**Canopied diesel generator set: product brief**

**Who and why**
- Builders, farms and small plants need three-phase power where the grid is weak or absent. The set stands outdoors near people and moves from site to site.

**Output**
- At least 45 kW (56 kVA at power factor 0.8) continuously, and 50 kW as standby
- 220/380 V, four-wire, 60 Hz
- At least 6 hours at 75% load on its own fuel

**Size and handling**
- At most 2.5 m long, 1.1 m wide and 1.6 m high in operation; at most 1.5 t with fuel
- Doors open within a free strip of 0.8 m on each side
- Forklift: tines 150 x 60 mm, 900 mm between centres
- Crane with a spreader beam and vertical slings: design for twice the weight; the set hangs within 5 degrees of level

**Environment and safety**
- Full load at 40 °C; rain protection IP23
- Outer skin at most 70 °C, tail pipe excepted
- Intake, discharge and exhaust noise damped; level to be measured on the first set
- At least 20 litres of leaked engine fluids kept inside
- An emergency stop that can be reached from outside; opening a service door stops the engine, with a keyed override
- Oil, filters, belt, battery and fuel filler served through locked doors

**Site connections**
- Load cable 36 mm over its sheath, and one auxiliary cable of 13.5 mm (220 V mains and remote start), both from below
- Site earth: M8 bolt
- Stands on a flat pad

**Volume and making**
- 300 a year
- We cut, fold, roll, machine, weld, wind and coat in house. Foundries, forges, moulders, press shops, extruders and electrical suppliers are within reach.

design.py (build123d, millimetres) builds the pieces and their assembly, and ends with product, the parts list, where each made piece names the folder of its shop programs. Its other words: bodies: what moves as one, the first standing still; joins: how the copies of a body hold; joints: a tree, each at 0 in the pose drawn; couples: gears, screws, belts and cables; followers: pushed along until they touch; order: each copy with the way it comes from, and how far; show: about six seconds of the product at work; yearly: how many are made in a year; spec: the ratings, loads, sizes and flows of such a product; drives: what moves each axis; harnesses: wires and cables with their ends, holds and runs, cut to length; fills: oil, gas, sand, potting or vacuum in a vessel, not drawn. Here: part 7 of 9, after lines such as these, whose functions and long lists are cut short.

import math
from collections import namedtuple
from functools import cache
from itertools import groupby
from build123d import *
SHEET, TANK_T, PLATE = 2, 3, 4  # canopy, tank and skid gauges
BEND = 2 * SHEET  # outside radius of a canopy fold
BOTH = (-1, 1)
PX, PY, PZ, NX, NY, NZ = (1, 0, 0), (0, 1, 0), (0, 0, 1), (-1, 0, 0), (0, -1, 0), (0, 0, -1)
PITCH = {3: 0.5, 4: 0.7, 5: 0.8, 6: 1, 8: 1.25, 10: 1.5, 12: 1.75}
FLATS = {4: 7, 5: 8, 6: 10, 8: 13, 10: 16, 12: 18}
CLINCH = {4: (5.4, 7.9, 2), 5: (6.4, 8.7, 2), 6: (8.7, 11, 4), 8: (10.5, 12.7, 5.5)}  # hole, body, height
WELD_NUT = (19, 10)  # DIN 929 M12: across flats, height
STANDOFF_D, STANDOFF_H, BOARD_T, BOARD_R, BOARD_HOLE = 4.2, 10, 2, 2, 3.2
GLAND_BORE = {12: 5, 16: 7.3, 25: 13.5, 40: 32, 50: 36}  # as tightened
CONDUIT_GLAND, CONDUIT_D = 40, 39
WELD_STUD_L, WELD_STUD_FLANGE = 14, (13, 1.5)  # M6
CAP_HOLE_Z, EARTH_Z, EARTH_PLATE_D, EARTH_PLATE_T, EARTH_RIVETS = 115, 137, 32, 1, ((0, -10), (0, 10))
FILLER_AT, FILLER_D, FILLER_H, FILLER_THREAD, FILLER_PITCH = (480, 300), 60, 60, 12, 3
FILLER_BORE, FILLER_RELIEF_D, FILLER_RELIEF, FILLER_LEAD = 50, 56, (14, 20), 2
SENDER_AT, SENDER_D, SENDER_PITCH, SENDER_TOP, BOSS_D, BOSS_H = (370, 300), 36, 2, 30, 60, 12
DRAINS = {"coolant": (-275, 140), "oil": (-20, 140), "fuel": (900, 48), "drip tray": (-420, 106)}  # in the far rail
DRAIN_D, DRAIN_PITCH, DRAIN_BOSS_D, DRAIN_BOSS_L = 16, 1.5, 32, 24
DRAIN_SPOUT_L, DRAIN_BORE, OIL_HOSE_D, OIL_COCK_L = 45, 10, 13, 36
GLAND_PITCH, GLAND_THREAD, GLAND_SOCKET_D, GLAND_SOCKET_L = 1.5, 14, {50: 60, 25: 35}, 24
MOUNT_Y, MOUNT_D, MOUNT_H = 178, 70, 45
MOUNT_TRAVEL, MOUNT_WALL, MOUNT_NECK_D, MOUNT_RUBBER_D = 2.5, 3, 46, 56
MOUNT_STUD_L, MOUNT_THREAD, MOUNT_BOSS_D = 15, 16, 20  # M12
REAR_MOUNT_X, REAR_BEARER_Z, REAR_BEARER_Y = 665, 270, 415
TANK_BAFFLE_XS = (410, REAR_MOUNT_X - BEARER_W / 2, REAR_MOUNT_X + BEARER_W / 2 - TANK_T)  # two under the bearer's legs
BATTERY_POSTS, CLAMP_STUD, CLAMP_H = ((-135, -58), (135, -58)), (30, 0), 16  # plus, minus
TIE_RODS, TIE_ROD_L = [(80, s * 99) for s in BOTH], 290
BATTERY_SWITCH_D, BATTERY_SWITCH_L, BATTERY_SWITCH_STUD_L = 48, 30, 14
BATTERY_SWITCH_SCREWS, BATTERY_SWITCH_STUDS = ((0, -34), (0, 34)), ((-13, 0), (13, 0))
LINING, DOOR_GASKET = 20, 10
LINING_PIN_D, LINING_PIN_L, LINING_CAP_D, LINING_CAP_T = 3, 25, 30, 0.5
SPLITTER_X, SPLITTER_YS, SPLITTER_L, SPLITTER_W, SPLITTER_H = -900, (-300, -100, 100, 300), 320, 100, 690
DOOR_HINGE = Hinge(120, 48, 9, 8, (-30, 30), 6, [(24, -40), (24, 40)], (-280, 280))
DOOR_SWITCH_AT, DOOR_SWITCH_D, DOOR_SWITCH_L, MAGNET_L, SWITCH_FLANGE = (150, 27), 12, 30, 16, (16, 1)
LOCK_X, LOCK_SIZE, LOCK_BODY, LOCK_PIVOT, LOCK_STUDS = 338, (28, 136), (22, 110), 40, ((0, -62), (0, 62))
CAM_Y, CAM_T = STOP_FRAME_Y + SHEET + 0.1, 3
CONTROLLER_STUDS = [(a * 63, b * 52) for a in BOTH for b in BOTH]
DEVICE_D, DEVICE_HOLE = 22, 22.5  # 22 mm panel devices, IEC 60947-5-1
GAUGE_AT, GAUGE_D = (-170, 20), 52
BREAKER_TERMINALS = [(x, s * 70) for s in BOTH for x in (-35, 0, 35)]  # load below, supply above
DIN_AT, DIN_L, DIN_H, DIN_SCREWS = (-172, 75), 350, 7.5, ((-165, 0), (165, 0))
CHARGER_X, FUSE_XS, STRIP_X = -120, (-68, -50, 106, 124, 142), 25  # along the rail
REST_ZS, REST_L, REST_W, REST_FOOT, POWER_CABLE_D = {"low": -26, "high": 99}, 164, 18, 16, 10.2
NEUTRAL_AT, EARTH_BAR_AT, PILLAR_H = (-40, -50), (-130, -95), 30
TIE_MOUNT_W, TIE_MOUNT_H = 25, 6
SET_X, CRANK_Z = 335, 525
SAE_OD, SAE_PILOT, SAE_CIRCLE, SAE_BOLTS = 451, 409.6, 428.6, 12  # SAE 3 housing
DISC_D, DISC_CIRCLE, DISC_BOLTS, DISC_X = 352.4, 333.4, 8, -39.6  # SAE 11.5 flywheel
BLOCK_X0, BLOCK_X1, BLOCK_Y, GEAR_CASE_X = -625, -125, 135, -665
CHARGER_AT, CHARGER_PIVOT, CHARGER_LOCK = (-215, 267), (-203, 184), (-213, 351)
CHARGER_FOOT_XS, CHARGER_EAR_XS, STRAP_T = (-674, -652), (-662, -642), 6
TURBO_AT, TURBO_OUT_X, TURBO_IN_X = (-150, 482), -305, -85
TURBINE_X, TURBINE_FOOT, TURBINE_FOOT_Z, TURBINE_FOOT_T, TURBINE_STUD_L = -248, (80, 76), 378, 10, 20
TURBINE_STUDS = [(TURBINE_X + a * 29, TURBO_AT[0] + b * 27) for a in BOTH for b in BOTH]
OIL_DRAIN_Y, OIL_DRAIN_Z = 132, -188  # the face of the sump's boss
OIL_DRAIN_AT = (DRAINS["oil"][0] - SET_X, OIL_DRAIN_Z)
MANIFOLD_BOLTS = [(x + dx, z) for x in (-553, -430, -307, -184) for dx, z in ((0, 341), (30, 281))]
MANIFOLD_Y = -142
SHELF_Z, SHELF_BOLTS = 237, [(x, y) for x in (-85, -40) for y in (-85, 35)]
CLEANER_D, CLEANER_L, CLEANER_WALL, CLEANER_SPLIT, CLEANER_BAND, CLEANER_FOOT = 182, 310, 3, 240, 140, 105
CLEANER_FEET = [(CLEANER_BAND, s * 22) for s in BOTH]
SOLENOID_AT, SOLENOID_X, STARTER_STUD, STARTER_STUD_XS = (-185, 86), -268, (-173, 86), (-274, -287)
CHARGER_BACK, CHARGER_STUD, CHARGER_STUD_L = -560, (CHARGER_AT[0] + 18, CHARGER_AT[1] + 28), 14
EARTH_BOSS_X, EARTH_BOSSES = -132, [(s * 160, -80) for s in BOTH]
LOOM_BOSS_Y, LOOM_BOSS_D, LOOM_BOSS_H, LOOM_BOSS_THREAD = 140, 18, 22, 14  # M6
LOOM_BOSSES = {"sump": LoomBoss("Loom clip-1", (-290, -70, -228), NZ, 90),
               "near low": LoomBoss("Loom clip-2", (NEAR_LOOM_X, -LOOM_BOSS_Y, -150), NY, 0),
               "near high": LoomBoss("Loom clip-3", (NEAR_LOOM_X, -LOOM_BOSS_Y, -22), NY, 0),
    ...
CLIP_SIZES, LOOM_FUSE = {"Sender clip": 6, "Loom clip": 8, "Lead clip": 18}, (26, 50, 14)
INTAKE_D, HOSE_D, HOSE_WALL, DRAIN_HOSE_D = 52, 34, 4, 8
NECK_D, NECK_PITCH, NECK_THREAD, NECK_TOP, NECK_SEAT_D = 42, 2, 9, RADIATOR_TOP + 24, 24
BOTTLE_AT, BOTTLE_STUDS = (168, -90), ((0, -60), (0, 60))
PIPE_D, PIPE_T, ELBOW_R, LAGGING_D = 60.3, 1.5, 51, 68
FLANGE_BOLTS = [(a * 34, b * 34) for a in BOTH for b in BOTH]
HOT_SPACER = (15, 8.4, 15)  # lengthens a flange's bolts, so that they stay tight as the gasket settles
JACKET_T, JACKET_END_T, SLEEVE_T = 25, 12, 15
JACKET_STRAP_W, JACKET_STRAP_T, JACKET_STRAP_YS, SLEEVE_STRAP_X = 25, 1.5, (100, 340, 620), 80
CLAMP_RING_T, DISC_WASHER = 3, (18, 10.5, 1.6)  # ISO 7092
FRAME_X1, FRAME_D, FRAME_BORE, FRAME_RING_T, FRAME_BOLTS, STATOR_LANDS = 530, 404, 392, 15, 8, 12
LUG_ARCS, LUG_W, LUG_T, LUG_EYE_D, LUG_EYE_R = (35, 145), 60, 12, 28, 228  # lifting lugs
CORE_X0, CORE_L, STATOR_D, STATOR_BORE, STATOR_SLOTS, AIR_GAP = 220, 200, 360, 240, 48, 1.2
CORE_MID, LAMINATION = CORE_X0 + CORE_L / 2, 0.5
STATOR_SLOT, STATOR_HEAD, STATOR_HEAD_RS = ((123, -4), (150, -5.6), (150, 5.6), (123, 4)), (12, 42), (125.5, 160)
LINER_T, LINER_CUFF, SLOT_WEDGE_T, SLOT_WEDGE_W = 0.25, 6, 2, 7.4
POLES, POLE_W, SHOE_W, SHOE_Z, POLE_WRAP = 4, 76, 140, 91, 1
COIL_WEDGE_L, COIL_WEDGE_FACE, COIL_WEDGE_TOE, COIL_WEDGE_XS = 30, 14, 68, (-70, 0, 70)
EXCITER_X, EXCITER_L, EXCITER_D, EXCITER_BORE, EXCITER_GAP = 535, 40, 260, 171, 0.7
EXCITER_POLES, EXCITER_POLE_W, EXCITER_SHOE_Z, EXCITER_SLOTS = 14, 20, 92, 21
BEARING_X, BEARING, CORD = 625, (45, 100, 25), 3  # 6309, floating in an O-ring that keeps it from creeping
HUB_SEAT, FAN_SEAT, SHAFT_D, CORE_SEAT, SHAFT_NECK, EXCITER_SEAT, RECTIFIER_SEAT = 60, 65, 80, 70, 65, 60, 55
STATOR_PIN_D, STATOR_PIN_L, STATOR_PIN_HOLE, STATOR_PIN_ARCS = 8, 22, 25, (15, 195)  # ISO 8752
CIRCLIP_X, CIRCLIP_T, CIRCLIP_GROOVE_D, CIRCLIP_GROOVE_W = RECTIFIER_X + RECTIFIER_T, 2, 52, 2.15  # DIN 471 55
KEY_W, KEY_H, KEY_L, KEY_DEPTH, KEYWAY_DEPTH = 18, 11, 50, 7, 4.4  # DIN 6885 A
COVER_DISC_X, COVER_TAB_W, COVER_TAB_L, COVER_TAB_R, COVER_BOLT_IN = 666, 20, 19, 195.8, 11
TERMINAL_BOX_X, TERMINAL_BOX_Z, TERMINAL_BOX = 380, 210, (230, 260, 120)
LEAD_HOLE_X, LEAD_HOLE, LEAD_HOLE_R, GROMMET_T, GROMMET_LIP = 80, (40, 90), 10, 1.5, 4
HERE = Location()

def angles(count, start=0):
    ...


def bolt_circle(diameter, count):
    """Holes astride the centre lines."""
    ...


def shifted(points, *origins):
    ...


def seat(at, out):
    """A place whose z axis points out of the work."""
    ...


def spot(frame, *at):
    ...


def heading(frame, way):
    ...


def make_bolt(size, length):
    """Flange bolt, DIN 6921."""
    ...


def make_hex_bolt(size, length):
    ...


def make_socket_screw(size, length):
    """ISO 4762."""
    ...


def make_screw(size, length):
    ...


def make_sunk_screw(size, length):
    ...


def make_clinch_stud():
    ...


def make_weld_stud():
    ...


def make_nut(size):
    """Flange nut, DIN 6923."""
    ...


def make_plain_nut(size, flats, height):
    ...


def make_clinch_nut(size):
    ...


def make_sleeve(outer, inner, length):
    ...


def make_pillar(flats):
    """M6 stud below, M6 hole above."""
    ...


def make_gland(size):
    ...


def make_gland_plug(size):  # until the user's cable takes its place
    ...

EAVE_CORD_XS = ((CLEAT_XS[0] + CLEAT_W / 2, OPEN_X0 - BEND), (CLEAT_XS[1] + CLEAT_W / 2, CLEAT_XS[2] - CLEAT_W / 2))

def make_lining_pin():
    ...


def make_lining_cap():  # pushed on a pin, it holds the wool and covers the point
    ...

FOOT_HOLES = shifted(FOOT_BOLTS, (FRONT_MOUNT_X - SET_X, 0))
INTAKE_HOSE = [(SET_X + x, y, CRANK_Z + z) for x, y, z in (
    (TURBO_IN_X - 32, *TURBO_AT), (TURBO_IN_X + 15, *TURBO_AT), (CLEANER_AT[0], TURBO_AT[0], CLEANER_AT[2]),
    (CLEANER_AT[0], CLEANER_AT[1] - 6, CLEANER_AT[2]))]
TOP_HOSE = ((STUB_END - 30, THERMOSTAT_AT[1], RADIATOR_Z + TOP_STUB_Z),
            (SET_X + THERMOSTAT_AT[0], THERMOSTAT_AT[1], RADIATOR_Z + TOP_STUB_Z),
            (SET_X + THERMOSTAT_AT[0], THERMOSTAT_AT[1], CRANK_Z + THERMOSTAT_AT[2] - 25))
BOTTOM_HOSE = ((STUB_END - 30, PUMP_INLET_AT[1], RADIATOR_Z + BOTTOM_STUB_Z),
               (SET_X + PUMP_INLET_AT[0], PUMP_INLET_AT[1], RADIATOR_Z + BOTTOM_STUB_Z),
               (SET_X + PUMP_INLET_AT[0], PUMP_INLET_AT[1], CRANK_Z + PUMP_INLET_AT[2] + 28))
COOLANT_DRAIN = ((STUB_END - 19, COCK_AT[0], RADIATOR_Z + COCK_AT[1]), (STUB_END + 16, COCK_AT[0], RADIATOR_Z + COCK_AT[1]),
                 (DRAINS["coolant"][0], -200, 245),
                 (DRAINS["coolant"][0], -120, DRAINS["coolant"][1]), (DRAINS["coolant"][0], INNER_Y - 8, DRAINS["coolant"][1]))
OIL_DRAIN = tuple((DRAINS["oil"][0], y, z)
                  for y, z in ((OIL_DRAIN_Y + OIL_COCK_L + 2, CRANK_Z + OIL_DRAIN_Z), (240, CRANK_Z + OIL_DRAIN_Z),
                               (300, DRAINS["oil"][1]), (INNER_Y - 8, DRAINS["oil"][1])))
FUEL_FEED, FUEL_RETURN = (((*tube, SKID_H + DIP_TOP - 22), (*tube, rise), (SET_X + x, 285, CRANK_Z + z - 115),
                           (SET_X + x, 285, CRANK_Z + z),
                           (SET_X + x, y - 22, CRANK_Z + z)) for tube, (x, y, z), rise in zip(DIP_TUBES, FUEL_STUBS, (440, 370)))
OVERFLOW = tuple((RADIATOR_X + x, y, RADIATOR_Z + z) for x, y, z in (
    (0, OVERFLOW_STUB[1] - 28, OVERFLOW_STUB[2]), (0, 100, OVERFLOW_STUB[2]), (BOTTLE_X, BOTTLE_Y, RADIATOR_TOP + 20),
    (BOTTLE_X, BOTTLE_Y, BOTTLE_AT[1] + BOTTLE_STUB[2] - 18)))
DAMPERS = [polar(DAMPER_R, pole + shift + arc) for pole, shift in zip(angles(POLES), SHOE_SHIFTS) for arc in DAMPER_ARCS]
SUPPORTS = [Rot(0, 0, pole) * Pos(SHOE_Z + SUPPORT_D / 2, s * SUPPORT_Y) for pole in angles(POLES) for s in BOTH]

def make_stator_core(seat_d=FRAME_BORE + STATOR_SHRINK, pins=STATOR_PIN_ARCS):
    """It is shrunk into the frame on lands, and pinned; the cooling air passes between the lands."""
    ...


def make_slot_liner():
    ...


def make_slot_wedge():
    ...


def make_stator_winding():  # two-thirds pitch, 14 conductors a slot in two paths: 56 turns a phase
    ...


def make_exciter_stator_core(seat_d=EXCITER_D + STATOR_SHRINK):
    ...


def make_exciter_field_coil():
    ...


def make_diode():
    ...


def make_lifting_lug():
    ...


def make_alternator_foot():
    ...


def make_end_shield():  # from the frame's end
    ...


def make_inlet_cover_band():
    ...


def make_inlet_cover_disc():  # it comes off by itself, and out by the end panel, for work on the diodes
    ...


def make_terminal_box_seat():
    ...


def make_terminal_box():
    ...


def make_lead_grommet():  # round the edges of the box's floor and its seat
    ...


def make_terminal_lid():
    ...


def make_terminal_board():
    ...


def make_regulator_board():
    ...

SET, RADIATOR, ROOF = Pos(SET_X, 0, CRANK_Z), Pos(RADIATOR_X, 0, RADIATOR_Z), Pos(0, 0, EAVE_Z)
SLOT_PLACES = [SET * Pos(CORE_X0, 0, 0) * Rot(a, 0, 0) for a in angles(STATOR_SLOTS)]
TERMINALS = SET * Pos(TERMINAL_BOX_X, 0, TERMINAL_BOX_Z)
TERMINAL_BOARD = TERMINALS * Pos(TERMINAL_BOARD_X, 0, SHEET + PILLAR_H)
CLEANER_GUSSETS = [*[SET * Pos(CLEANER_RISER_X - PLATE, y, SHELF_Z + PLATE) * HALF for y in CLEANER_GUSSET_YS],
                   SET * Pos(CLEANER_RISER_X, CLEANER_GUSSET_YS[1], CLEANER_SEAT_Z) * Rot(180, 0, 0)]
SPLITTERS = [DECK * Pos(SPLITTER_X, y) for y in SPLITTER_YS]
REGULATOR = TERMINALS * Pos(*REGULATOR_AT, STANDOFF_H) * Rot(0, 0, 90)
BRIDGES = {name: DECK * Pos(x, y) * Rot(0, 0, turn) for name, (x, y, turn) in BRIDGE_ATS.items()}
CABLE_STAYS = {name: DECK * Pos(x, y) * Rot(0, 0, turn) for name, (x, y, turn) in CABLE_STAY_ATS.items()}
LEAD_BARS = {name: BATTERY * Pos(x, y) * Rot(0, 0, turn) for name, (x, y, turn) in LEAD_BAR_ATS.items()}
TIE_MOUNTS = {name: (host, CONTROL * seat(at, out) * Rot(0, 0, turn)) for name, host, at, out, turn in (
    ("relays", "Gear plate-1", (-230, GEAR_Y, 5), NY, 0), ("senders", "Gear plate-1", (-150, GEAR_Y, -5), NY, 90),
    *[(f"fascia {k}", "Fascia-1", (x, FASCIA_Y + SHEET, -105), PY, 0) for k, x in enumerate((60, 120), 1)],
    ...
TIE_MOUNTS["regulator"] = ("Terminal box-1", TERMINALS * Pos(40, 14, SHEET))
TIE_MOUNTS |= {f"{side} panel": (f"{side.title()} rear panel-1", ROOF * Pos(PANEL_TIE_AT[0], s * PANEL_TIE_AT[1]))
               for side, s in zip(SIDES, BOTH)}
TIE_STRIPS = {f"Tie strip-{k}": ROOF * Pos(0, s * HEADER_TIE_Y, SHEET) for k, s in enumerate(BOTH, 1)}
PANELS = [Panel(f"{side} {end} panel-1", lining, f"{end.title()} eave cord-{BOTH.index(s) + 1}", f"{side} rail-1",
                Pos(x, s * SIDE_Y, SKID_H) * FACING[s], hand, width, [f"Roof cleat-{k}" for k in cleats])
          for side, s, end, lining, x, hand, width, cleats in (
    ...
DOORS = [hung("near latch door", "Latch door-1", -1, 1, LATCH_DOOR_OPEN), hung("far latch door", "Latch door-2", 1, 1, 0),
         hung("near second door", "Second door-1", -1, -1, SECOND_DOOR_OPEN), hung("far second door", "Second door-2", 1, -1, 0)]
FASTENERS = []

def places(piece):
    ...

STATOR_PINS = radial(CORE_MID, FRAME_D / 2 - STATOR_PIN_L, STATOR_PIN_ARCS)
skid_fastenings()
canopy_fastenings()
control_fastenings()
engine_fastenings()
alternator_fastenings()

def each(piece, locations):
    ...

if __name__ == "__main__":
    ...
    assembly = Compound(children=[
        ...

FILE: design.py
        *each(make_lifting_lug(), [SET * Pos(CORE_MID, 0, 0) * Rot(arc, 0, 0) for arc in LUG_ARCS]),  # Lifting lug
        Pos(REAR_MOUNT_X, 0, CRANK_Z) * make_alternator_foot(),  # Alternator foot-1
        SET * Pos(CORE_X0, 0, 0) * make_stator_core(),  # Stator core-1
        *each(make_sleeve(STATOR_PIN_D, 5, STATOR_PIN_L), STATOR_PINS),  # Stator pin
        *each(make_slot_liner(), SLOT_PLACES),  # Slot liner
        SET * Pos(CORE_X0, 0, 0) * make_stator_winding(),  # Stator winding-1
        *each(make_slot_wedge(), [slot * Pos(0, STATOR_SLOT[0][0] + SLOT_WEDGE_T / 2, 0) for slot in SLOT_PLACES]),  # Slot wedge
        SET * Pos(FRAME_X1, 0, 0) * make_end_shield(),  # End shield-1
        SET * Pos(EXCITER_X, 0, 0) * make_exciter_stator_core(),  # Exciter stator core-1
        *each(make_exciter_field_coil(), [SET * Pos(EXCITER_X + EXCITER_L / 2, 0, 0) * Rot(a, 0, 0) for a in angles(EXCITER_POLES)]),  # Exciter field coil
        SET * make_inlet_cover_band(),  # Inlet cover band-1
        SET * Pos(COVER_DISC_X, 0, 0) * make_inlet_cover_disc(),  # Inlet cover disc-1
        TERMINALS * make_terminal_box_seat(),  # Terminal box seat-1
        TERMINALS * make_terminal_box(),  # Terminal box-1
        TERMINALS * Pos(LEAD_HOLE_X, 0, 0) * make_lead_grommet(),  # Lead grommet-1
        TERMINALS * Pos(0, 0, TERMINAL_BOX[2] + BEND) * make_terminal_lid(),  # Terminal lid-1
        TERMINAL_BOARD * make_terminal_board(),  # Terminal board-1
        REGULATOR * make_regulator_board(),  # Regulator board-1

        *each(make_diode(), places("Diode")),  # Diode
        *each(make_pillar(22), places("Insulator")),  # Insulator
        *each(make_pillar(13), places("Earth pillar")),  # Earth pillar
        *each(make_bolt(5, 12), places("Bolt M5x12")),  # Bolt M5x12
        *each(make_bolt(6, 12), places("Bolt M6x12")),  # Bolt M6x12
        *each(make_bolt(6, 16), places("Bolt M6x16")),  # Bolt M6x16
        *each(make_bolt(6, 20), places("Bolt M6x20")),  # Bolt M6x20
        *each(make_bolt(8, 16), places("Bolt M8x16")),  # Bolt M8x16
        *each(make_bolt(8, 20), places("Bolt M8x20")),  # Bolt M8x20
        *each(make_bolt(10, 30), places("Bolt M10x30")),  # Bolt M10x30
        *each(make_bolt(12, 20), places("Bolt M12x20")),  # Bolt M12x20
        *each(make_bolt(12, 25), places("Bolt M12x25")),  # Bolt M12x25
        *each(make_bolt(12, 30), places("Bolt M12x30")),  # Bolt M12x30
        *each(make_hex_bolt(8, 35), places("Hex bolt M8x35")),  # Hex bolt M8x35
        *each(make_hex_bolt(8, 35), places("Hot bolt M8x35")),  # Hot bolt M8x35
        *each(make_hex_bolt(8, 45), places("Hot bolt M8x45")),  # Hot bolt M8x45
        *each(make_plain_nut(8, FLATS[8], 8), places("Hot nut M8")),  # Hot nut M8
        *each(make_sleeve(*HOT_SPACER), places("Hot spacer")),  # Hot spacer
        *each(make_socket_screw(10, 25), places("Socket screw M10x25")),  # Socket screw M10x25
        *each(make_sleeve(*DISC_WASHER), places("Washer M10")),  # Washer M10
        *each(make_screw(3, 6), places("Screw M3x6")),  # Screw M3x6
        *each(make_screw(4, 10), places("Screw M4x10")),  # Screw M4x10
        *each(make_screw(4, 12), places("Screw M4x12")),  # Screw M4x12
        *each(make_screw(4, 16), places("Screw M4x16")),  # Screw M4x16
        *each(make_screw(5, 12), places("Screw M5x12")),  # Screw M5x12
        *each(make_screw(5, 14), places("Screw M5x14")),  # Screw M5x14
        *each(make_sunk_screw(5, 10), places("Sunk screw M5x10")),  # Sunk screw M5x10
        *each(make_clinch_stud(), places("Clinch stud M6")),  # Clinch stud M6
        *each(make_plain_nut(4, FLATS[4], 5), places("Nut M4")),  # Nut M4
        *each(make_nut(6), places("Nut M6")),  # Nut M6
        *each(make_nut(8), places("Nut M8")),  # Nut M8
        *each(make_nut(12), places("Nut M12")),  # Nut M12
        *each(make_plain_nut(12, *WELD_NUT), places("Weld nut M12")),  # Weld nut M12
        *each(make_clinch_nut(4), places("Clinch nut M4")),  # Clinch nut M4
        *each(make_clinch_nut(5), places("Clinch nut M5")),  # Clinch nut M5
        *each(make_clinch_nut(6), places("Clinch nut M6")),  # Clinch nut M6
        *each(make_clinch_nut(8), places("Clinch nut M8")),  # Clinch nut M8
        *each(make_sleeve(STANDOFF_D, 3, STANDOFF_H), [p * Pos(0, 0, STANDOFF_H) * Rot(180, 0, 0) for p in places("Standoff M3")]),  # Standoff M3
        *each(make_sleeve(DEVICE_D + 7, DEVICE_D, 6), places("Ring nut M22")),  # Ring nut M22
        *each(make_sleeve(GAUGE_D + 8, GAUGE_D, 6), places("Ring nut M52")),  # Ring nut M52
        *each(make_plain_nut(DOOR_SWITCH_D, 17, 4), places("Switch nut M12")),  # Switch nut M12
        *each(make_weld_stud(), places("Weld stud M6")),  # Weld stud M6
        *each(make_lining_pin(), places("Weld pin")),  # Weld pin
        *each(make_lining_cap(), places("Lining cap")),  # Lining cap
        *each(make_gland_plug(25), places("Gland plug M25")),  # Gland plug M25
        *each(make_gland_plug(50), places("Gland plug M50")),  # Gland plug M50
        *each(make_gland(12), places("Gland M12")),  # Gland M12
        *each(make_gland(16), places("Gland M16")),  # Gland M16
        *each(make_gland(25), places("Gland M25")),  # Gland M25
        *each(make_gland(40), places("Gland M40")),  # Gland M40
        *each(make_gland(50), places("Gland M50")),  # Gland M50
        *each(make_plain_nut(12, 17, 6), places("Gland nut M12")),  # Gland nut M12
        *each(make_plain_nut(16, 22, 6), places("Gland nut M16")),  # Gland nut M16
        *each(make_plain_nut(25, 30, 6), places("Gland nut M25")),  # Gland nut M25
        *each(make_plain_nut(40, 46, 6), places("Gland nut M40")),  # Gland nut M40
        *each(make_plain_nut(50, 58, 6), places("Gland nut M50")),  # Gland nut M50
    ])


# ================================================================ pieces
WHITE, BLACK, ENGINE_BLACK = "#ebeae4 paint", "#141519 paint", "#1e1f22 paint"
DC01, S235 = "steel DC01", "mild steel S235"
DIESEL = "diesel engine, 4 cylinders, 4.4 l, turbocharged, 53.3 kW at 1800 rpm, SAE 3 / 11.5, with fan, 12 V 3 kW starter and 40 A charging alternator"
PADDLE_LATCH, SWING_LOCK = "paddle slam latch 150 x 128 with key and return spring", "quarter-turn handle lock 28 x 136"
AIR_CLEANER = f"dry air cleaner {CLEANER_D} x {CLEANER_L} with element, clipped cover and mounting band"
MCCB = "moulded-case circuit breaker 3 pole 100 A 415 V 25 kA"
BELL_MOUNT = f"captive anti-vibration mount {MOUNT_D} x {MOUNT_H} M12, 400 kg, with stops at {MOUNT_TRAVEL} mm all round"
ISOLATOR = "battery isolator switch 12 V 250 A, 1500 A for 5 s, two detents, M8 studs"


def made(material, finish, *pieces, **more):
    return {p: {"folder": p.lower().replace(" ", "_"), "material": material, "finish": finish, **more} for p in pieces}


def bought(name, material, finish, grams=None, threads=(), **more):
    return {"bought": name, "material": material, "finish": finish, **({"grams": grams} if grams else {}),
            **({"threads": list(threads)} if threads else {}), **more}


def threads(male, size, axis, start, end, points=((0, 0),), pitch=None):
    k = "XYZ".index(axis)
    return [{"male": male, "d": size, "pitch": pitch or PITCH[size], "from": [*p[:k], start, *p[k:]], "to": [*p[:k], end, *p[k:]]}
            for p in points]


def acoustic_foam(thickness, grams):
    return bought(f"convoluted acoustic foam {thickness} mm, flame-retardant, self-adhesive, cut to size", "foam", "#1b1b1d foam",
                  grams)


def mineral_wool(thickness, shape, grams):
    return bought(f"mineral wool slab {thickness} mm, 80 kg/m3, faced with black glass tissue, cut to {shape}", "ceramic fibre board",
                  "#2a2a2c fabric", grams)


BARREL = threads(True, DEVICE_D, "Y", 0, 14, pitch=1)
SPOUT_THREADS = (threads(True, DRAIN_D, "Z", 0, -10, pitch=DRAIN_PITCH)
                 + threads(False, DRAIN_D, "Z", DRAIN_SPOUT_L, DRAIN_SPOUT_L - 16, pitch=DRAIN_PITCH))
PIECES = {
    **made(S235, BLACK, "Near rail", "Far rail", "Rail cap", "Earthing cap", "Tow ring", "Fork tunnel", "Tank shell",
           "Tank deck", "Front deck", "Drip tray", "Engine bearer",
           "Alternator bearer", "Sill", "Post plate", "Radiator leg", "Radiator pad", "Battery stand", "Battery tray",
           "Sender boss", "Suction pipe", "Dip tube", "Drain boss", "Drain guard", "Gland socket M50", "Gland socket M25",
           "Tie bridge", "Cable stay", "Lead bar", "Switch stand",
           "Engine foot", "Foot gusset", "Cleaner bracket", "Cleaner gusset", "Cleaner stay"),
    **made(S235, BLACK, "Filler neck", threads=threads(True, FILLER_D, "Z", FILLER_H, FILLER_H - FILLER_RELIEF[0],
                                                       pitch=FILLER_PITCH)),
    **made(S235, WHITE, "Post", "Post cap", "Striker bracket", "Striker", "Roof cleat", "Lifting beam", "Lifting eye", "Beam pad",
           "Tie strip"),
    **made(DC01, WHITE, "Near front panel", "Near rear panel", "Far front panel", "Far rear panel", "Outlet wall", "Control wall",
           "Outlet panel", "Roof", "Roof hatch", "Latch door",
           "Second door", "Latch rail", "Door rail", "Foam retainer", "Door hood", "Meeting strip", "Inlet panel", "Inlet baffle",
           "Control door", "Control box",
           "Control box side", "Door stop frame", "Stop frame side", "Fascia rail", "Fascia stile", "Hinge plate", "Fascia"),
    **made(DC01, BLACK, "Bulkhead", "Pipe closer", "Battery clamp", "Breaker cover", "Radiator side", "Fan shroud",
           "Near fan guard", "Far fan guard", "Belt guard", "Splitter shell", "Splitter lid"),
    **made(DC01, "zinc steel", "Gear plate", "Breaker bracket", "Cable rest"),
    **made(DC01, ENGINE_BLACK, "Outlet screen", "Inlet cover band", "Inlet cover disc", "Terminal box", "Terminal lid"),
    **made(S235, ENGINE_BLACK, "Frame shell", "Frame ring", "Lifting lug", "Alternator foot", "Terminal box seat"),
    **made(S235, "#8c8e90 paint", "Exhaust flange", "Bellows ring", "Cross pipe", "Exhaust pipe", "Silencer shell", "Silencer cap",
           "Silencer inlet", "Inlet gusset", "Tail pipe", "Silencer saddle"),
    **made(S235, "steel", "Tank baffle", "First baffle", "Second baffle", "Perforated tube", "Packing liner", "Packing ring"),
    **made("stainless steel 304", "stainless steel", "Earth stud", "Exhaust bellows"),
    **made("foam", "#1b1b1d foam", "Front panel lining", "Rear panel lining", "Front roof lining", "Rear roof lining",
           "Eave lining", "Control door gasket", "Roof seal"),
    **made("rubber EPDM", "black rubber", "Hatch gasket", "Inlet gasket"),
    **made("aluminium 5052-H32", "aluminium", "Earth plate", "Radiator plate"),
    **made("steel C45", "steel", "Shaft", "Coupling hub", "Coil support"),
    **made(S235, "blackened steel", "Clamp ring"),
    **made("aramid paper", "#e6dcc0 plastic", "Slot liner"),
    **made("insulation winding", "#e6dcc0 plastic", "Pole insulation"),
    **made("pultruded GRP", "#7f9c6a plastic", "Slot wedge", "Coil wedge"),
    **made("spring steel", "blackened steel", "Coupling disc"),
    **made("cast iron", ENGINE_BLACK, "Adaptor", "End shield"),
    **made("aluminium A356", "aluminium", "Alternator fan"),
    **made("aluminium 1350", "aluminium", "Damper plate", "Damper bar"),
    **made("electrical steel M400-50A", "steel", "Stator core", "Rotor core", "Exciter rotor core", "Exciter stator core"),
    **made("copper winding", "copper", "Stator winding", "Field coil", "Exciter rotor winding", "Exciter field coil"),
    **made("copper ETP", "tin", "Busbar", "Neutral link", "Rectifier plate"),
    **made("G10 laminate", "#b9b46a plastic", "Rectifier hub", "Terminal board"),
    **made("FR4", "green plastic", "Relay board", "Regulator board"),

    "Engine": bought(DIESEL, "cast iron", ENGINE_BLACK, 232000,
                     threads(False, 10, "X", 0, -20, bolt_circle(SAE_CIRCLE, SAE_BOLTS))
                     + threads(False, 8, "Z", SHELF_Z, SHELF_Z - 20, SHELF_BOLTS)
                     + threads(False, 8, "X", CHARGER_FOOT_XS[1], CHARGER_FOOT_XS[1] + 24, [CHARGER_PIVOT])
                     + threads(False, 8, "X", EARTH_BOSS_X, EARTH_BOSS_X + 18, EARTH_BOSSES)
                     + threads(False, DRAIN_D, "Y", OIL_DRAIN_Y, OIL_DRAIN_Y - 18, [OIL_DRAIN_AT], DRAIN_PITCH)
                     + [t for s in BOTH for t in threads(False, 12, "Y", s * BLOCK_Y, s * (BLOCK_Y - 24), FOOT_HOLES)]
                     + [{"male": False, "d": 6, "pitch": PITCH[6], "from": b.at, "to": spot(seat(b.at, b.out), 0, 0, -LOOM_BOSS_THREAD)}
                        for b in LOOM_BOSSES.values()]),
    "Crankshaft": bought(DIESEL, "steel C45", "blackened steel", 70000,
                         threads(False, 10, "X", DISC_X, DISC_X - 22, bolt_circle(DISC_CIRCLE, DISC_BOLTS))),
    "Exhaust manifold": bought(DIESEL, "cast iron", "#2b2b2d paint", 7000,
                               threads(False, 8, "Y", MANIFOLD_Y, MANIFOLD_Y + 22, MANIFOLD_BOLTS)),
    "Turbine": bought(DIESEL, "cast iron", "#2b2b2d paint", 4500,
                      threads(False, 8, "X", TURBO_OUT_X, TURBO_OUT_X + 14, shifted(FLANGE_BOLTS, TURBO_AT))
                      + threads(True, 8, "Z", *[TURBINE_FOOT_Z + TURBINE_FOOT_T + z for z in (0, TURBINE_STUD_L)], TURBINE_STUDS)),
    "Turbine nut": bought(DIESEL, "stainless steel 304", "zinc steel", 7, threads(False, 8, "Z", 0, 10)),
    "Compressor": bought(DIESEL, "aluminium A356", "aluminium", 1500),
    "Charge hose": bought(DIESEL, "silicone", "black rubber", 55),
    "Charge clip": bought(DIESEL, "stainless steel 304", "stainless steel", 16),
    "Starter": bought(DIESEL, "aluminium A380", "aluminium", 6000, threads(True, 8, "X", *STARTER_STUD_XS, [STARTER_STUD])),
    "Charging alternator": bought(DIESEL, "aluminium A380", "aluminium", 3200,
                                  threads(True, 6, "X", CHARGER_BACK, CHARGER_BACK + CHARGER_STUD_L, [CHARGER_STUD])
                                  + threads(False, 8, "X", *CHARGER_EAR_XS, [CHARGER_LOCK])),
    "Charger pulley": bought(DIESEL, S235, "blackened steel", 800),
    "Fan pulley": bought(DIESEL, S235, "blackened steel", 1800),
    "Cooling fan": bought(DIESEL, "PP", "#b4b6b8 plastic", 1200),
    "Fan belt": bought("V-belt A section", "rubber CR", "black rubber", 130),
    "Radiator": bought("radiator 566 x 580 x 84, 35 kW, with drain cock", "aluminium 3003-H14", BLACK, 17000,
                       threads(True, NECK_D, "Z", NECK_TOP, NECK_TOP - 12, pitch=NECK_PITCH)),
    "Radiator cap": bought("pressure cap 0.9 bar, M42x2", "stainless steel 304", "stainless steel", 70,
                           threads(False, NECK_D, "Z", -NECK_THREAD, 0, pitch=NECK_PITCH)),
    "Overflow bottle": bought("coolant overflow bottle 1 l", "HDPE", "white plastic", 180,
                              threads(True, 6, "Y", 0, -10, BOTTLE_STUDS)),
    "Air cleaner": bought(AIR_CLEANER, "PP-GF30", "black plastic", 1400,
                          threads(False, 8, "Z", -CLEANER_FOOT, 18 - CLEANER_FOOT, CLEANER_FEET)),
    "Cleaner element": bought(AIR_CLEANER, "kraft paper", "#e3c56b plastic", 700),
    "Cleaner cover": bought(AIR_CLEANER, "PP-GF30", "black plastic", 350),
    "Intake hose": bought("air hose elbow 52 x 4", "rubber EPDM", "black rubber"),
    "Top hose": bought("coolant hose elbow 34 x 4, short", "rubber EPDM", "black rubber"),
    "Bottom hose": bought("coolant hose elbow 34 x 4, long", "rubber EPDM", "black rubber"),
    "Coolant drain hose": bought("coolant hose 8 x 2.5", "rubber EPDM", "black rubber"),
    "Oil drain hose": bought(f"oil hose {OIL_HOSE_D} x {HOSE_WALL}", "rubber NBR", "black rubber"),
    "Fuel feed hose": bought("fuel hose ISO 7840 A1 8 x 2.5, feed", "rubber NBR", "black rubber"),
    "Fuel return hose": bought("fuel hose ISO 7840 A1 8 x 2.5, return", "rubber NBR", "black rubber"),
    "Overflow hose": bought("coolant hose 8 x 2.5, overflow", "rubber EPDM", "black rubber"),
    **{f"{use} clip": bought(f"worm-drive hose clip DIN 3017 {size}", "stainless steel 304", "stainless steel")
       for use, size in (("Intake", "50-70"), ("Coolant", "32-50"), ("Oil", "16-25"), ("Small", "10-16"))},
    "Exhaust elbow": bought(f"weld elbow 90 degrees {PIPE_D} x {PIPE_T} R{ELBOW_R}", S235, "#8c8e90 paint"),
    "Exhaust gasket": bought("exhaust gasket DN50, four bolts", "graphite", "dark grey paint"),
    "Exhaust lagging": bought("glass-fibre exhaust band, woven tape 50 x 2", "webbing", "#a9a8a4 fabric", 500),
    "Silencer jacket": bought(f"wrap-round exhaust jacket with inlet sleeve, {JACKET_T} mm glass-fibre mat in glass cloth, 550 C", "fabric",
                              "#a9a8a4 fabric", 2600),
    **{f"{name} strap": bought(f"glass-fibre band {length} long, woven tape {JACKET_STRAP_W} x {JACKET_STRAP_T}", "webbing",
                               "#8b8a86 fabric", flexible=True) for name, length in (("Jacket", 1000), ("Sleeve", 500))},
    "Silencer packing": bought("ceramic fibre sleeve 197 x 12, 224 long", "ceramic fibre board", "white fabric", 220),
    "Rain cap collar": bought("exhaust rain cap 2.5 in with clamp", S235, "zinc steel", 105),
    "Rain flap": bought("exhaust rain cap 2.5 in with clamp", S235, "zinc steel", 62),
    "Mount base": bought(BELL_MOUNT, S235, "blackened steel", threads=threads(True, 12, "Z", 0, -MOUNT_STUD_L)),
    "Mount": bought(BELL_MOUNT, "rubber NR", "black rubber"),
    "Mount bell": bought(BELL_MOUNT, S235, "blackened steel", threads=threads(False, 12, "Z", MOUNT_H, MOUNT_H - MOUNT_THREAD)),
    "Fuel cap": bought("vented fuel cap M60x3", "PA6", "black plastic", 50,
                       threads(False, FILLER_D, "Z", -FILLER_THREAD, 0, pitch=FILLER_PITCH)),
    "Fuel cap seal": bought("vented fuel cap M60x3", "rubber NBR", "black rubber", 3),
    "Sender seal": bought("flat seal 36 x 46 x 2", "rubber NBR", "black rubber"),
    "Drain washer": bought("sealing washer DIN 7603 A 16x20x1.5", "copper", "copper"),
    "Level sender": bought("fuel level sender 160 mm 12 V, M36x2", "stainless steel 304", "stainless steel", 260,
                           threads(True, SENDER_D, "Z", 0, -BOSS_H, pitch=SENDER_PITCH)),
    "Drain plug": bought("screw plug DIN 910 M16x1.5", S235, "zinc steel",
                         threads=threads(True, DRAIN_D, "Z", 0, -12, pitch=DRAIN_PITCH)),
    "Hose tail": bought("hose tail M16x1.5 for 8 hose", "brass C360", "brass",
                        threads=threads(True, DRAIN_D, "Z", 0, -16, pitch=DRAIN_PITCH)),
    "Oil hose tail": bought(f"hose tail M16x1.5 for {OIL_HOSE_D} hose", "brass C360", "brass",
                            threads=threads(True, DRAIN_D, "Z", 0, -16, pitch=DRAIN_PITCH)),
    "Oil cock": bought(f"oil drain ball cock M16x1.5 with tail for {OIL_HOSE_D} hose", "brass CW617N", "brass",
                       threads=threads(True, DRAIN_D, "Z", 0, -16, pitch=DRAIN_PITCH)),
    "Drain spout": bought(f"extension nipple M16x1.5, male and female, {DRAIN_SPOUT_L} long", S235, "zinc steel", threads=SPOUT_THREADS),
    "Fuel cock": bought(f"fuel drain ball cock M16x1.5, male and female, {DRAIN_SPOUT_L} long", "brass CW617N", "brass",
                        threads=SPOUT_THREADS),
    "Battery": bought("lead-acid starter battery 12 V 110 Ah 353 x 175 x 260", "PP", "#c3cbd8 plastic", 30000),
    "Plus clamp": bought("battery post clamp +, M8 stud", "brass CW617N", "brass",
                         threads=threads(True, 8, "Z", CLAMP_H, 30, [CLAMP_STUD])),
    "Minus clamp": bought("battery post clamp -, M8 stud", "brass CW617N", "brass",
                          threads=threads(True, 8, "Z", CLAMP_H, 30, [CLAMP_STUD])),
    "Terminal boot": bought("battery terminal boot", "TPE", "#e0262c plastic", 30),
    "Battery switch": bought(ISOLATOR, "PA6-GF30", "black plastic", 190,
                             threads(True, 8, "Y", BATTERY_SWITCH_L, BATTERY_SWITCH_L + BATTERY_SWITCH_STUD_L, BATTERY_SWITCH_STUDS)),
    "Battery switch knob": bought(ISOLATOR, "PA6-GF30", "#c8202a plastic", 25),

    "Door foam": acoustic_foam(40, 190), "Low hood surround": acoustic_foam(40, 90), "High hood surround": acoustic_foam(40, 90),
    "Hood foam": acoustic_foam(16, 30), "Bulkhead foam": acoustic_foam(22, 35),
    "Splitter slab": mineral_wool(SPLITTER_W, "size", 1450),
    "Beam lining": mineral_wool(LINING, "the beam", 115), "Post lining": mineral_wool(LINING, "the post", 90),
    "Weld pin": bought(f"insulation weld pin {LINING_PIN_D} x {LINING_PIN_L}", "cold-heading steel C10C", "copper"),
    "Lining cap": bought(f"self-locking cap washer {LINING_CAP_D} for a {LINING_PIN_D} mm insulation pin", "spring steel", "blackened steel"),
    "Door seal": bought("clip-on door seal with steel core for 2 mm flange, 4.1 m", "rubber EPDM", "black rubber", 700),
    "Meeting seal": bought("clip-on door seal with steel core for 2 mm flange, 0.85 m", "rubber EPDM", "black rubber", 150),
    **{f"{where} eave cord": bought(f"butyl sealant cord 6 mm, {end - start:g} long", "rubber", "grey rubber")
       for where, (start, end) in zip(("Front", "Rear"), EAVE_CORD_XS)},
    "Window rubber": bought("glazing rubber, H section, for 2 mm sheet and 4 mm glass", "rubber EPDM", "black rubber", 200),
    "Window pane": bought("toughened glass 402 x 225 x 4", "glass", "clear"),
    **{f"Hinge {leaf} leaf": bought("stud hinge 120 x 96", "zinc", "black paint", 300,
                                    threads(True, DOOR_HINGE.screw, "Y", DOOR_HINGE.out, DOOR_HINGE.out + 11,
                                            [(hand * x, z) for x, z in DOOR_HINGE.holes]))
       for leaf, hand in (("frame", -1), ("door", 1))},
    **{f"Small hinge {leaf} leaf": bought("surface hinge 62 x 72", "stainless steel 304", "stainless steel", 85)
       for leaf in ("frame", "door")},
    "Latch housing": bought(PADDLE_LATCH, "stainless steel 304", "black paint", 480),
    "Latch barrel": bought(PADDLE_LATCH, "brass C360", "brass", 70),
    "Latch paddle": bought(PADDLE_LATCH, "stainless steel 304", "black paint", 110),
    "Latch bolt": bought(PADDLE_LATCH, "stainless steel 304", "stainless steel", 120),
    "Door switch": bought("coded magnetic safety switch M12x1, closed by its magnet, 24 V 0.25 A, with M8 socket", "PBT-GF30",
                          "white plastic", 12, threads(True, DOOR_SWITCH_D, "Z", 0, -DOOR_SWITCH_L, pitch=1)),
    "Switch nut M12": bought("sensor lock nut M12x1", "PA6", "white plastic", threads=threads(False, DOOR_SWITCH_D, "Z", 0, 4, pitch=1)),
    "Door magnet": bought("coded actuator M12x1 for a magnetic safety switch", "PBT-GF30", "white plastic", 6,
                          threads(True, DOOR_SWITCH_D, "Z", 0, -MAGNET_L, pitch=1)),
    "Lock housing": bought(SWING_LOCK, "zinc", "chrome", 170, threads(True, 4, "Y", 0, 8, LOCK_STUDS)),
    "Lock handle": bought(SWING_LOCK, "zinc", "chrome", 55, threads(False, 4, "Y", CAM_Y + CAM_T - 0.3, CAM_Y - 8)),
    "Lock cam": bought("lock cam 33, square 5.6", S235, "zinc steel"),

    "Controller": bought("generator set controller 12 V 3 W, 140 x 118", "PC-ABS V0", "black plastic", 350,
                         threads(True, 4, "Y", 0, 9, CONTROLLER_STUDS)),
    "Buzzer": bought("panel buzzer 22 mm 12 V 0.3 W", "PC V0", "#5a2428 plastic", 25, BARREL),
    "Alarm lamp": bought("pilot lamp 22 mm LED 12 V 0.2 W", "PC V0", "#c0281e plastic", 20, BARREL),
    "Fuel gauge": bought("fuel gauge 52 mm 12 V 1 W", "PC V0", "black plastic", 90, threads(True, GAUGE_D, "Y", 0, 14, pitch=1)),
    "Power switch": bought("selector switch 22 mm, two detents, 10 A", "PA6 V0", "black plastic", 40, BARREL),
    "Power knob": bought("selector switch 22 mm, two detents, 10 A", "PA6 V0", "black plastic", 8),
    "Key switch": bought("key switch 22 mm, two detents, 10 A", "zinc", "black paint", 70, BARREL),
    "Switch key": bought("key switch 22 mm, two detents, 10 A", "zinc", "chrome", 12),
    "Stop cup": bought("recessed shroud for a 22 mm stop button", "ASA", "black plastic"),
    "Stop switch": bought("emergency stop switch 22 mm, latching, twist release, NC 10 A", "PA6 V0", "black plastic", 50, BARREL),
    "Stop button": bought("emergency stop switch 22 mm, latching, twist release, NC 10 A", "PA6 V0", "#c8202a plastic", 15),
    "Breaker": bought(MCCB, "BMC", "#26272a plastic", 1900, threads(False, 8, "Y", -24, -6, BREAKER_TERMINALS)),
    "Breaker toggle": bought(MCCB, "PA6 V0", "light grey plastic", 10),
    "DIN rail": bought(f"DIN rail 35 x 7.5, {DIN_L} long", DC01, "zinc steel"),
    "Float charger": bought("float charger 220 V to 12 V 3 A, DIN rail clip", "PC-ABS V0", "dark grey plastic", 300),
    "Fuse holder": bought("fuse holder 10x38 with 2 A fuse, 500 V, DIN rail clip", "PA6 V0", "light grey plastic", 60),
    "Terminal strip": bought("terminal blocks 16 x 4 mm2, 800 V 32 A, DIN rail clip", "PA6 V0", "grey plastic", 130),
    "Current transformer": bought("current transformer 100/5 A, window 22", "PC V0", "black plastic", 260),
    "Insulator": bought("stand-off insulator 30 M6, 660 V", "BMC", "#8e2a22 plastic", 35,
                        threads(True, 6, "Z", 0, -8) + threads(False, 6, "Z", PILLAR_H, PILLAR_H - 12)),
    "Earth pillar": bought("hexagon spacer M6 x 30, male and female", "brass C360", "brass",
                           threads=threads(True, 6, "Z", 0, -8) + threads(False, 6, "Z", PILLAR_H, PILLAR_H - 12)),
    "Tie mount": bought(f"cable tie mount {TIE_MOUNT_W} x {TIE_MOUNT_W}, self-adhesive", "PA6 V0", "white plastic"),
    **{name: bought(f"rubber-lined cable clamp DIN 3016, {size} mm", DC01, "black rubber", 8) for name, size in CLIP_SIZES.items()},
    "Loom fuse": bought("sealed blade fuse holder with 20 A fuse, 32 V", "PA6-GF30", "black plastic", 25),
    "Start relay": bought("sealed starter relay 12 V 70 A, coil 2 W, with steel bracket", "PA6-GF30", "black plastic", 50),
    "Diode": bought("stud diode 40 A 800 V M6, three of each polarity", "copper", "nickel", 17, threads(True, 6, "Z", 0, -10)),
    "Varistor": bought("metal-oxide varistor 20 mm, 275 V, with two lugs", "BMC", "#27489a plastic", 9),
    "Lead grommet": bought("edge protection strip for 6 mm, 0.24 m", "silicone", "black rubber"),
    "Key": bought(f"parallel key DIN 6885 A {KEY_W}x{KEY_H}x{KEY_L}", "steel C45", "steel"),

    "Circlip": bought(f"circlip DIN 471 {RECTIFIER_SEAT}x{CIRCLIP_T}", "spring steel", "blackened steel", flexible=True),
    "Stator pin": bought(f"spring pin ISO 8752 {STATOR_PIN_D}x{STATOR_PIN_L}", "spring steel", "blackened steel"),
    "Bearing inner": {"bought": "BEARING 6309"}, "Bearing outer": {"bought": "BEARING 6309"},
    "Bearing O-ring": {"bought": f"ORING {BEARING[1]}x{CORD}"},

    **{f"Bolt M{d}x{n}": bought(f"flange bolt DIN 6921 M{d}x{n} 8.8, serrated", "bolt steel 23MnB4", "zinc steel",
                                threads=threads(True, d, "Z", 0, -n))
       for d, n in ((5, 12), (6, 12), (6, 16), (6, 20), (8, 16), (8, 20), (10, 30), (12, 20), (12, 25), (12, 30))},
    "Hex bolt M8x35": {"bought": "ISO4017 M8x35"},
    "Socket screw M10x25": {"bought": "ISO4762 M10x25"},
    **{f"Hot bolt M8x{n}": bought(f"heat-resisting hexagon bolt M8x{n}, A-286", "stainless steel 310", "stainless steel",
                                  threads=threads(True, 8, "Z", 0, -n)) for n in (35, 45)},
    "Hot nut M8": bought("heat-resisting all-metal lock nut M8, A-286", "stainless steel 310", "stainless steel",
                         threads=threads(False, 8, "Z", 0, 8)),
    "Hot spacer": bought("spacer sleeve 15 x 8.4 x 15", "stainless steel 304", "stainless steel"),
    **{f"Screw {size}": {"bought": f"ISO7045 {size}"} for size in ("M3x6", "M4x10", "M4x12", "M4x16", "M5x12", "M5x14")},
    **{f"Nut M{d}": bought(f"flange nut DIN 6923 M{d}, serrated", "cold-heading steel C10C", "zinc steel",
                           threads=threads(False, d, "Z", 0, d)) for d in (6, 8, 12)},
    "Weld nut M12": bought("weld nut DIN 929 M12", "cold-heading steel C10C", "steel",
                           threads=threads(False, 12, "Z", 0, WELD_NUT[1])),
    **{f"Clinch nut M{d}": {"bought": f"CLINCH M{d}"} for d in (4, 5, 6)},
    "Clinch nut M8": bought("self-clinching nut M8, knurled", "cold-heading steel C10C", "zinc steel",
                            threads=threads(False, 8, "Z", -0.9, CLINCH[8][2])),
    **{f"Ring nut M{d}": bought(f"ring nut M{d}x1", "PA6 V0", "black plastic", threads=threads(False, d, "Z", 0, 6, pitch=1))
       for d in (DEVICE_D, GAUGE_D)},
    **{f"Gland M{d}": bought(f"{'conduit' if d == CONDUIT_GLAND else 'cable'} gland M{d}x1.5", "PA6 V0", "black plastic",
                             threads=threads(True, d, "Z", 0, -10, pitch=GLAND_PITCH))
       for d in GLAND_BORE},
    **{f"Gland nut M{d}": bought(f"gland lock nut M{d}x1.5", "PA6 V0", "black plastic",
                                 threads=threads(False, d, "Z", 0, 6, pitch=GLAND_PITCH)) for d in GLAND_BORE},
    **{f"Gland plug M{d}": bought(f"sealing plug {GLAND_BORE[d]} mm for an empty cable gland", "PA6", "black plastic") for d in (25, 50)},
    "Weld stud M6": bought(f"earthing weld stud M6x{WELD_STUD_L} with flange", "cold-heading steel C10C", "copper",
                           threads=threads(True, 6, "Z", WELD_STUD_FLANGE[1], WELD_STUD_L)),
    "Washer M10": bought("hardened washer ISO 7092 M10, 300 HV", "steel C45", "blackened steel"),
    "Sunk screw M5x10": {"bought": "ISO10642 M5x10"},
    "Clinch stud M6": {"bought": "STUD M6x12"},
    "Rivet": {"bought": f"RIVET 3x{PLATE + EARTH_PLATE_T}"},
    "Nut M4": bought("lock nut with nylon ring ISO 10511 M4", "cold-heading steel C10C", "zinc steel", threads=threads(False, 4, "Z", 0, 5)),
    "Standoff M3": {"bought": f"STANDOFF M3x{STANDOFF_H}"},
    "Tie rod": {"bought": f"ROD M6x{TIE_ROD_L}"},
}


# ================================================================ joins
def copies(piece, last, first=1):
    return [f"{piece}-{k}" for k in range(first, last + 1)]


def fasteners(*joints):
    return [f.name for f in FASTENERS if f.joint in joints]


def joined(how, first, *others):
    return [[other, first, how] for other in others]


def door_copies(k):
    """The copies of side door k."""
    latched, n = k <= 2, (k - 1) % 2 + 1
    return {"pan": [DOORS[k - 1].pan], "rail": [f"Latch rail-{n}" if latched else f"Door rail-{n}"],
            "retainers": copies("Foam retainer", 4 * k, 4 * k - 3), "hood": [f"Door hood-{k}"], "hood foam": [f"Hood foam-{k}"],
            "foam": [f"Door foam-{k}", f"{'Low' if latched else 'High'} hood surround-{n}"],
            "leaves": copies("Hinge door leaf", 2 * k, 2 * k - 1),
            "magnet": [f"Door magnet-{k}"],
            "closure": [f"Latch housing-{n}", f"Latch barrel-{n}"] if latched else [f"Meeting strip-{n}", f"Meeting seal-{n}"]}


POLE_FITTINGS = [*copies("Coil support", len(SUPPORTS)), *copies("Pole insulation", POLES),
                 *copies("Coil wedge", POLES * len(COIL_WEDGE_XS))]


def skid_joins():
    """MIG welds, continuous round the tank."""
    caps = ["Earthing cap-1", *copies("Rail cap", 3)]
    for k, rail in enumerate(("Near rail-1", "Far rail-1"), 1):
        yield joined("weld", rail, *copies("Fork tunnel", 2), "Tank shell-1", "Drip tray-1", "Tank deck-1", "Front deck-1",
                     "Engine bearer-1", "Alternator bearer-1", *copies("Tank baffle", len(TANK_BAFFLE_XS)),
                     f"Sill-{k}", f"Post plate-{k}", *caps[2 * k - 2:2 * k], *copies("Tow ring", 2 * k, 2 * k - 1))
        yield joined("weld", f"Radiator leg-{k}", "Drip tray-1", f"Radiator pad-{k}")
    yield joined("weld", "Tank deck-1", "Tank shell-1", "Alternator bearer-1", "Battery stand-1", "Filler neck-1", "Sender boss-1",
                 "Earth stud-1", "Dip tube-1", *copies("Tie bridge", len(BRIDGES)), *copies("Cable stay", len(CABLE_STAYS)),
                 *copies("Lead bar", len(LEAD_BARS)), "Switch stand-1", "Gland socket M50-1", "Gland socket M25-1")
    yield joined("weld", "Tank shell-1", *copies("Tank baffle", len(TANK_BAFFLE_XS)))
    yield joined("weld", "Suction pipe-1", "Far rail-1", "Tank deck-1")
    yield joined("weld", "Far rail-1", *copies("Drain boss", len(DRAINS)), *copies("Drain guard", 2))
    yield joined("weld", "Battery tray-1", "Battery stand-1", "Switch stand-1", *copies("Lead bar", len(LEAD_BARS)))
    yield joined("clamp", "Battery-1", "Plus clamp-1", "Minus clamp-1")
    yield joined("clamp", "Plus clamp-1", "Terminal boot-1")  # the boot is stretched over the clamp


def canopy_joins():
    """Stitch welds, but continuous ones round the lifting pockets, beam pads and cleats; the foam linings are self-adhesive."""
    yield [["Roof seal-1", "Outlet wall-1", "glue"], ["Roof seal-2", "Control wall-1", "glue"]]
    for k in (1, 2):
        yield joined("weld", f"Post-{k}", f"Post cap-{k}", f"Striker bracket-{k}")
        yield joined("weld", f"Striker bracket-{k}", f"Striker-{k}")
        yield joined("weld", f"Second door-{k}", f"Meeting strip-{k}")
        yield joined("clamp", f"Meeting strip-{k}", f"Meeting seal-{k}")
        yield joined("clamp", f"Sill-{k}", f"Door seal-{k}")
        yield joined("clamp", "Roof-1", f"Door seal-{k}")
    for panel in PANELS:
        yield joined("weld", panel.name, *panel.cleats)
        yield joined("glue", panel.name, panel.lining, panel.cord)
    for door in map(door_copies, range(1, len(DOORS) + 1)):
        yield joined("weld", *door["pan"], *door["rail"], *door["hood"], *door["retainers"][2:])
        yield joined("weld", *door["rail"], *door["retainers"][:2])
        yield joined("glue", *door["pan"], *door["foam"])
        yield joined("glue", *door["hood"], *door["hood foam"])
    yield joined("weld", "Lifting beam-1", "Roof-1", *copies("Lifting eye", 2), *copies("Beam pad", 2))
    yield joined("weld", "Roof-1", *TIE_STRIPS)
    yield joined("glue", "Roof-1", "Front roof lining-1", "Rear roof lining-1", *copies("Eave lining", 4))
    yield joined("glue", "Bulkhead-1", *copies("Bulkhead foam", 2))
    yield joined("weld", "Splitter lid-1", *copies("Splitter shell", 2 * len(SPLITTERS)))


def control_joins():
    yield joined("weld", "Control box-1", *copies("Control box side", 2), *copies("Fascia rail", 2))
    yield joined("weld", "Control wall-1", "Door stop frame-1", *copies("Stop frame side", 2))
    yield joined("weld", "Door stop frame-1", *copies("Stop frame side", 2))
    yield [["Fascia stile-1", "Control box side-2", "weld"], ["Fascia stile-2", "Control box side-1", "weld"]]
    yield joined("glue", "Door stop frame-1", "Control door gasket-1")
    yield joined("weld", "Inlet panel-1", "Inlet baffle-1")
    yield joined("weld", "Gear plate-1", "Breaker bracket-1", *copies("Cable rest", len(REST_ZS)))
    yield joined("clamp", "DIN rail-1", "Float charger-1", "Terminal strip-1", *copies("Fuse holder", len(FUSE_XS)))
    yield [[f"Tie mount-{k}", host, "glue"] for k, (host, _) in enumerate(TIE_MOUNTS.values(), 1)]


def engine_joins():
    for k in (1, 2):
        yield joined("weld", f"Engine foot-{k}", *copies("Foot gusset", 2 * k, 2 * k - 1))
    yield joined("weld", "Cleaner bracket-1", "Cleaner stay-1", *copies("Cleaner gusset", len(CLEANER_GUSSETS)))
    yield joined("glue", "Radiator side-1", "Radiator plate-1")
    for tube, _, clips, ends in HOSES:
        yield joined("clamp", tube, *clips)
        yield joined("press", tube, *ends)  # pushed on, and held by the clips
    yield [[a, b, "weld"] for a, b in zip(EXHAUST_COPIES, EXHAUST_COPIES[1:])]
    yield joined("tie", "Exhaust pipe-1", "Exhaust lagging-1")
    yield joined("tie", "Silencer jacket-1", *copies("Jacket strap", len(JACKET_STRAP_YS)), "Sleeve strap-1")
    yield joined("weld", "Silencer shell-1", "First baffle-1", "Second baffle-1", "Silencer inlet-1", "Tail pipe-1",
                 *copies("Silencer cap", 2), *copies("Silencer saddle", 2), *copies("Inlet gusset", 2))
    yield joined("weld", "Second baffle-1", *copies("Perforated tube", 2), "Packing liner-2")
    yield joined("weld", "Packing liner-1", "First baffle-1", "Packing ring-1")
    yield joined("weld", "Silencer inlet-1", "Exhaust flange-3", *copies("Inlet gusset", 2))
    yield joined("clamp", "Tail pipe-1", "Rain cap collar-1")


def alternator_joins():
    yield joined("press", "Shaft-1", "Coupling hub-1", "Alternator fan-1", "Rotor core-1", "Exciter rotor core-1", "Rectifier hub-1",
                 "Bearing inner-1")
    for plate in copies("Damper plate", 2):
        yield joined("weld", plate, *copies("Damper bar", len(DAMPERS)))
    yield joined("glue", "Rotor core-1", *POLE_FITTINGS)
    for k in range(1, POLES + 1):
        yield joined("glue", f"Pole insulation-{k}", f"Field coil-{k}")
    yield joined("glue", "Exciter rotor core-1", "Exciter rotor winding-1")
    yield joined("weld", "Frame shell-1", *copies("Frame ring", 2), *copies("Lifting lug", 2), "Alternator foot-1",
                 "Terminal box seat-1")
    yield joined("weld", "Alternator foot-1", "Earth stud-2")
    yield joined("press", "Frame shell-1", "Stator core-1", *copies("Stator pin", len(STATOR_PINS)))
    yield joined("glue", "Stator core-1", *copies("Slot liner", STATOR_SLOTS))
    yield joined("glue", "Stator winding-1", *copies("Slot liner", STATOR_SLOTS), *copies("Slot wedge", STATOR_SLOTS))
    yield joined("press", "End shield-1", "Exciter stator core-1")
    yield joined("glue", "Exciter stator core-1", *copies("Exciter field coil", EXCITER_POLES))
    yield joined("press", "Bearing O-ring-1", "Bearing outer-1", "End shield-1")  # squeezed by 15%; the bearing slides in it
    yield joined("glue", "Terminal box-1", "Lead grommet-1")


def all_joins():  # nuts, studs and stand-offs are clinched, and a gland's seal is screwed down on its plug
    fixed = [[f.name, f.host, "weld" if f.piece.startswith("Weld") else "press"] for f in FASTENERS if f.host]
    return sum([*skid_joins(), *canopy_joins(), *control_joins(), *engine_joins(), *alternator_joins()], fixed)


HOSES = [("Intake hose-1", INTAKE_HOSE, copies("Intake clip", 2), ("Compressor-1", "Air cleaner-1")),
         ("Top hose-1", TOP_HOSE, copies("Coolant clip", 2), ("Radiator-1", "Engine-1")),
         ("Bottom hose-1", BOTTOM_HOSE, copies("Coolant clip", 4, 3), ("Radiator-1", "Engine-1")),
         ("Coolant drain hose-1", COOLANT_DRAIN, copies("Small clip", 2), ("Radiator-1", "Hose tail-1")),
         ("Oil drain hose-1", OIL_DRAIN, copies("Oil clip", 2), ("Oil cock-1", "Oil hose tail-1")),
         ("Fuel feed hose-1", FUEL_FEED, copies("Small clip", 4, 3), ("Suction pipe-1", "Engine-1")),
         ("Fuel return hose-1", FUEL_RETURN, copies("Small clip", 6, 5), ("Dip tube-1", "Engine-1")),
         ("Overflow hose-1", OVERFLOW, copies("Small clip", 8, 7), ("Radiator-1", "Overflow bottle-1"))]
EXHAUST_COPIES = ["Exhaust flange-1", "Exhaust bellows-1", "Bellows ring-1", "Exhaust elbow-1", "Exhaust elbow-2", "Cross pipe-1",
                  "Exhaust elbow-3", "Exhaust pipe-1", "Bellows ring-2", "Exhaust bellows-2", "Exhaust flange-2"]


# ================================================================ order of assembly
# Weldments are coated, and the tank is tested, before anything is screwed or stuck to them.
# The bolts and nuts of terminals are run in loose at their step, and tightened over the lugs at the wiring
def put(names, way=None, travel=100, frame=HERE, **more):
    step = {"put": [names] if isinstance(names, str) else list(names), **more}
    return [{**step, "from": heading(frame, way), "travel": travel} if way else step]


def group(name, way, travel, *steps, **more):
    """Built aside, then put in as one."""
    return [{"group": name, "steps": sum(steps, [])}] + put(f"@{name}", way, travel, **more)


def run_out(piece, nut_travel=16):
    """How far a fastener travels along its axis: its length, or off the end of its bolt."""
    size = piece.split()[-1]
    return int(size.partition("x")[2]) + 2 if "x" in size else nut_travel if "nut" in piece.lower() else 16


def run_in(rows, nut_travel=16):
    return sum((put([f.name for f in alike], way, run_out(piece, nut_travel))
                for (piece, way), alike in groupby(rows, lambda f: (f.piece, heading(f.place, PZ)))), [])


def loose_parts(joints):
    return [f for joint in joints for f in FASTENERS if f.joint == joint and not f.host]
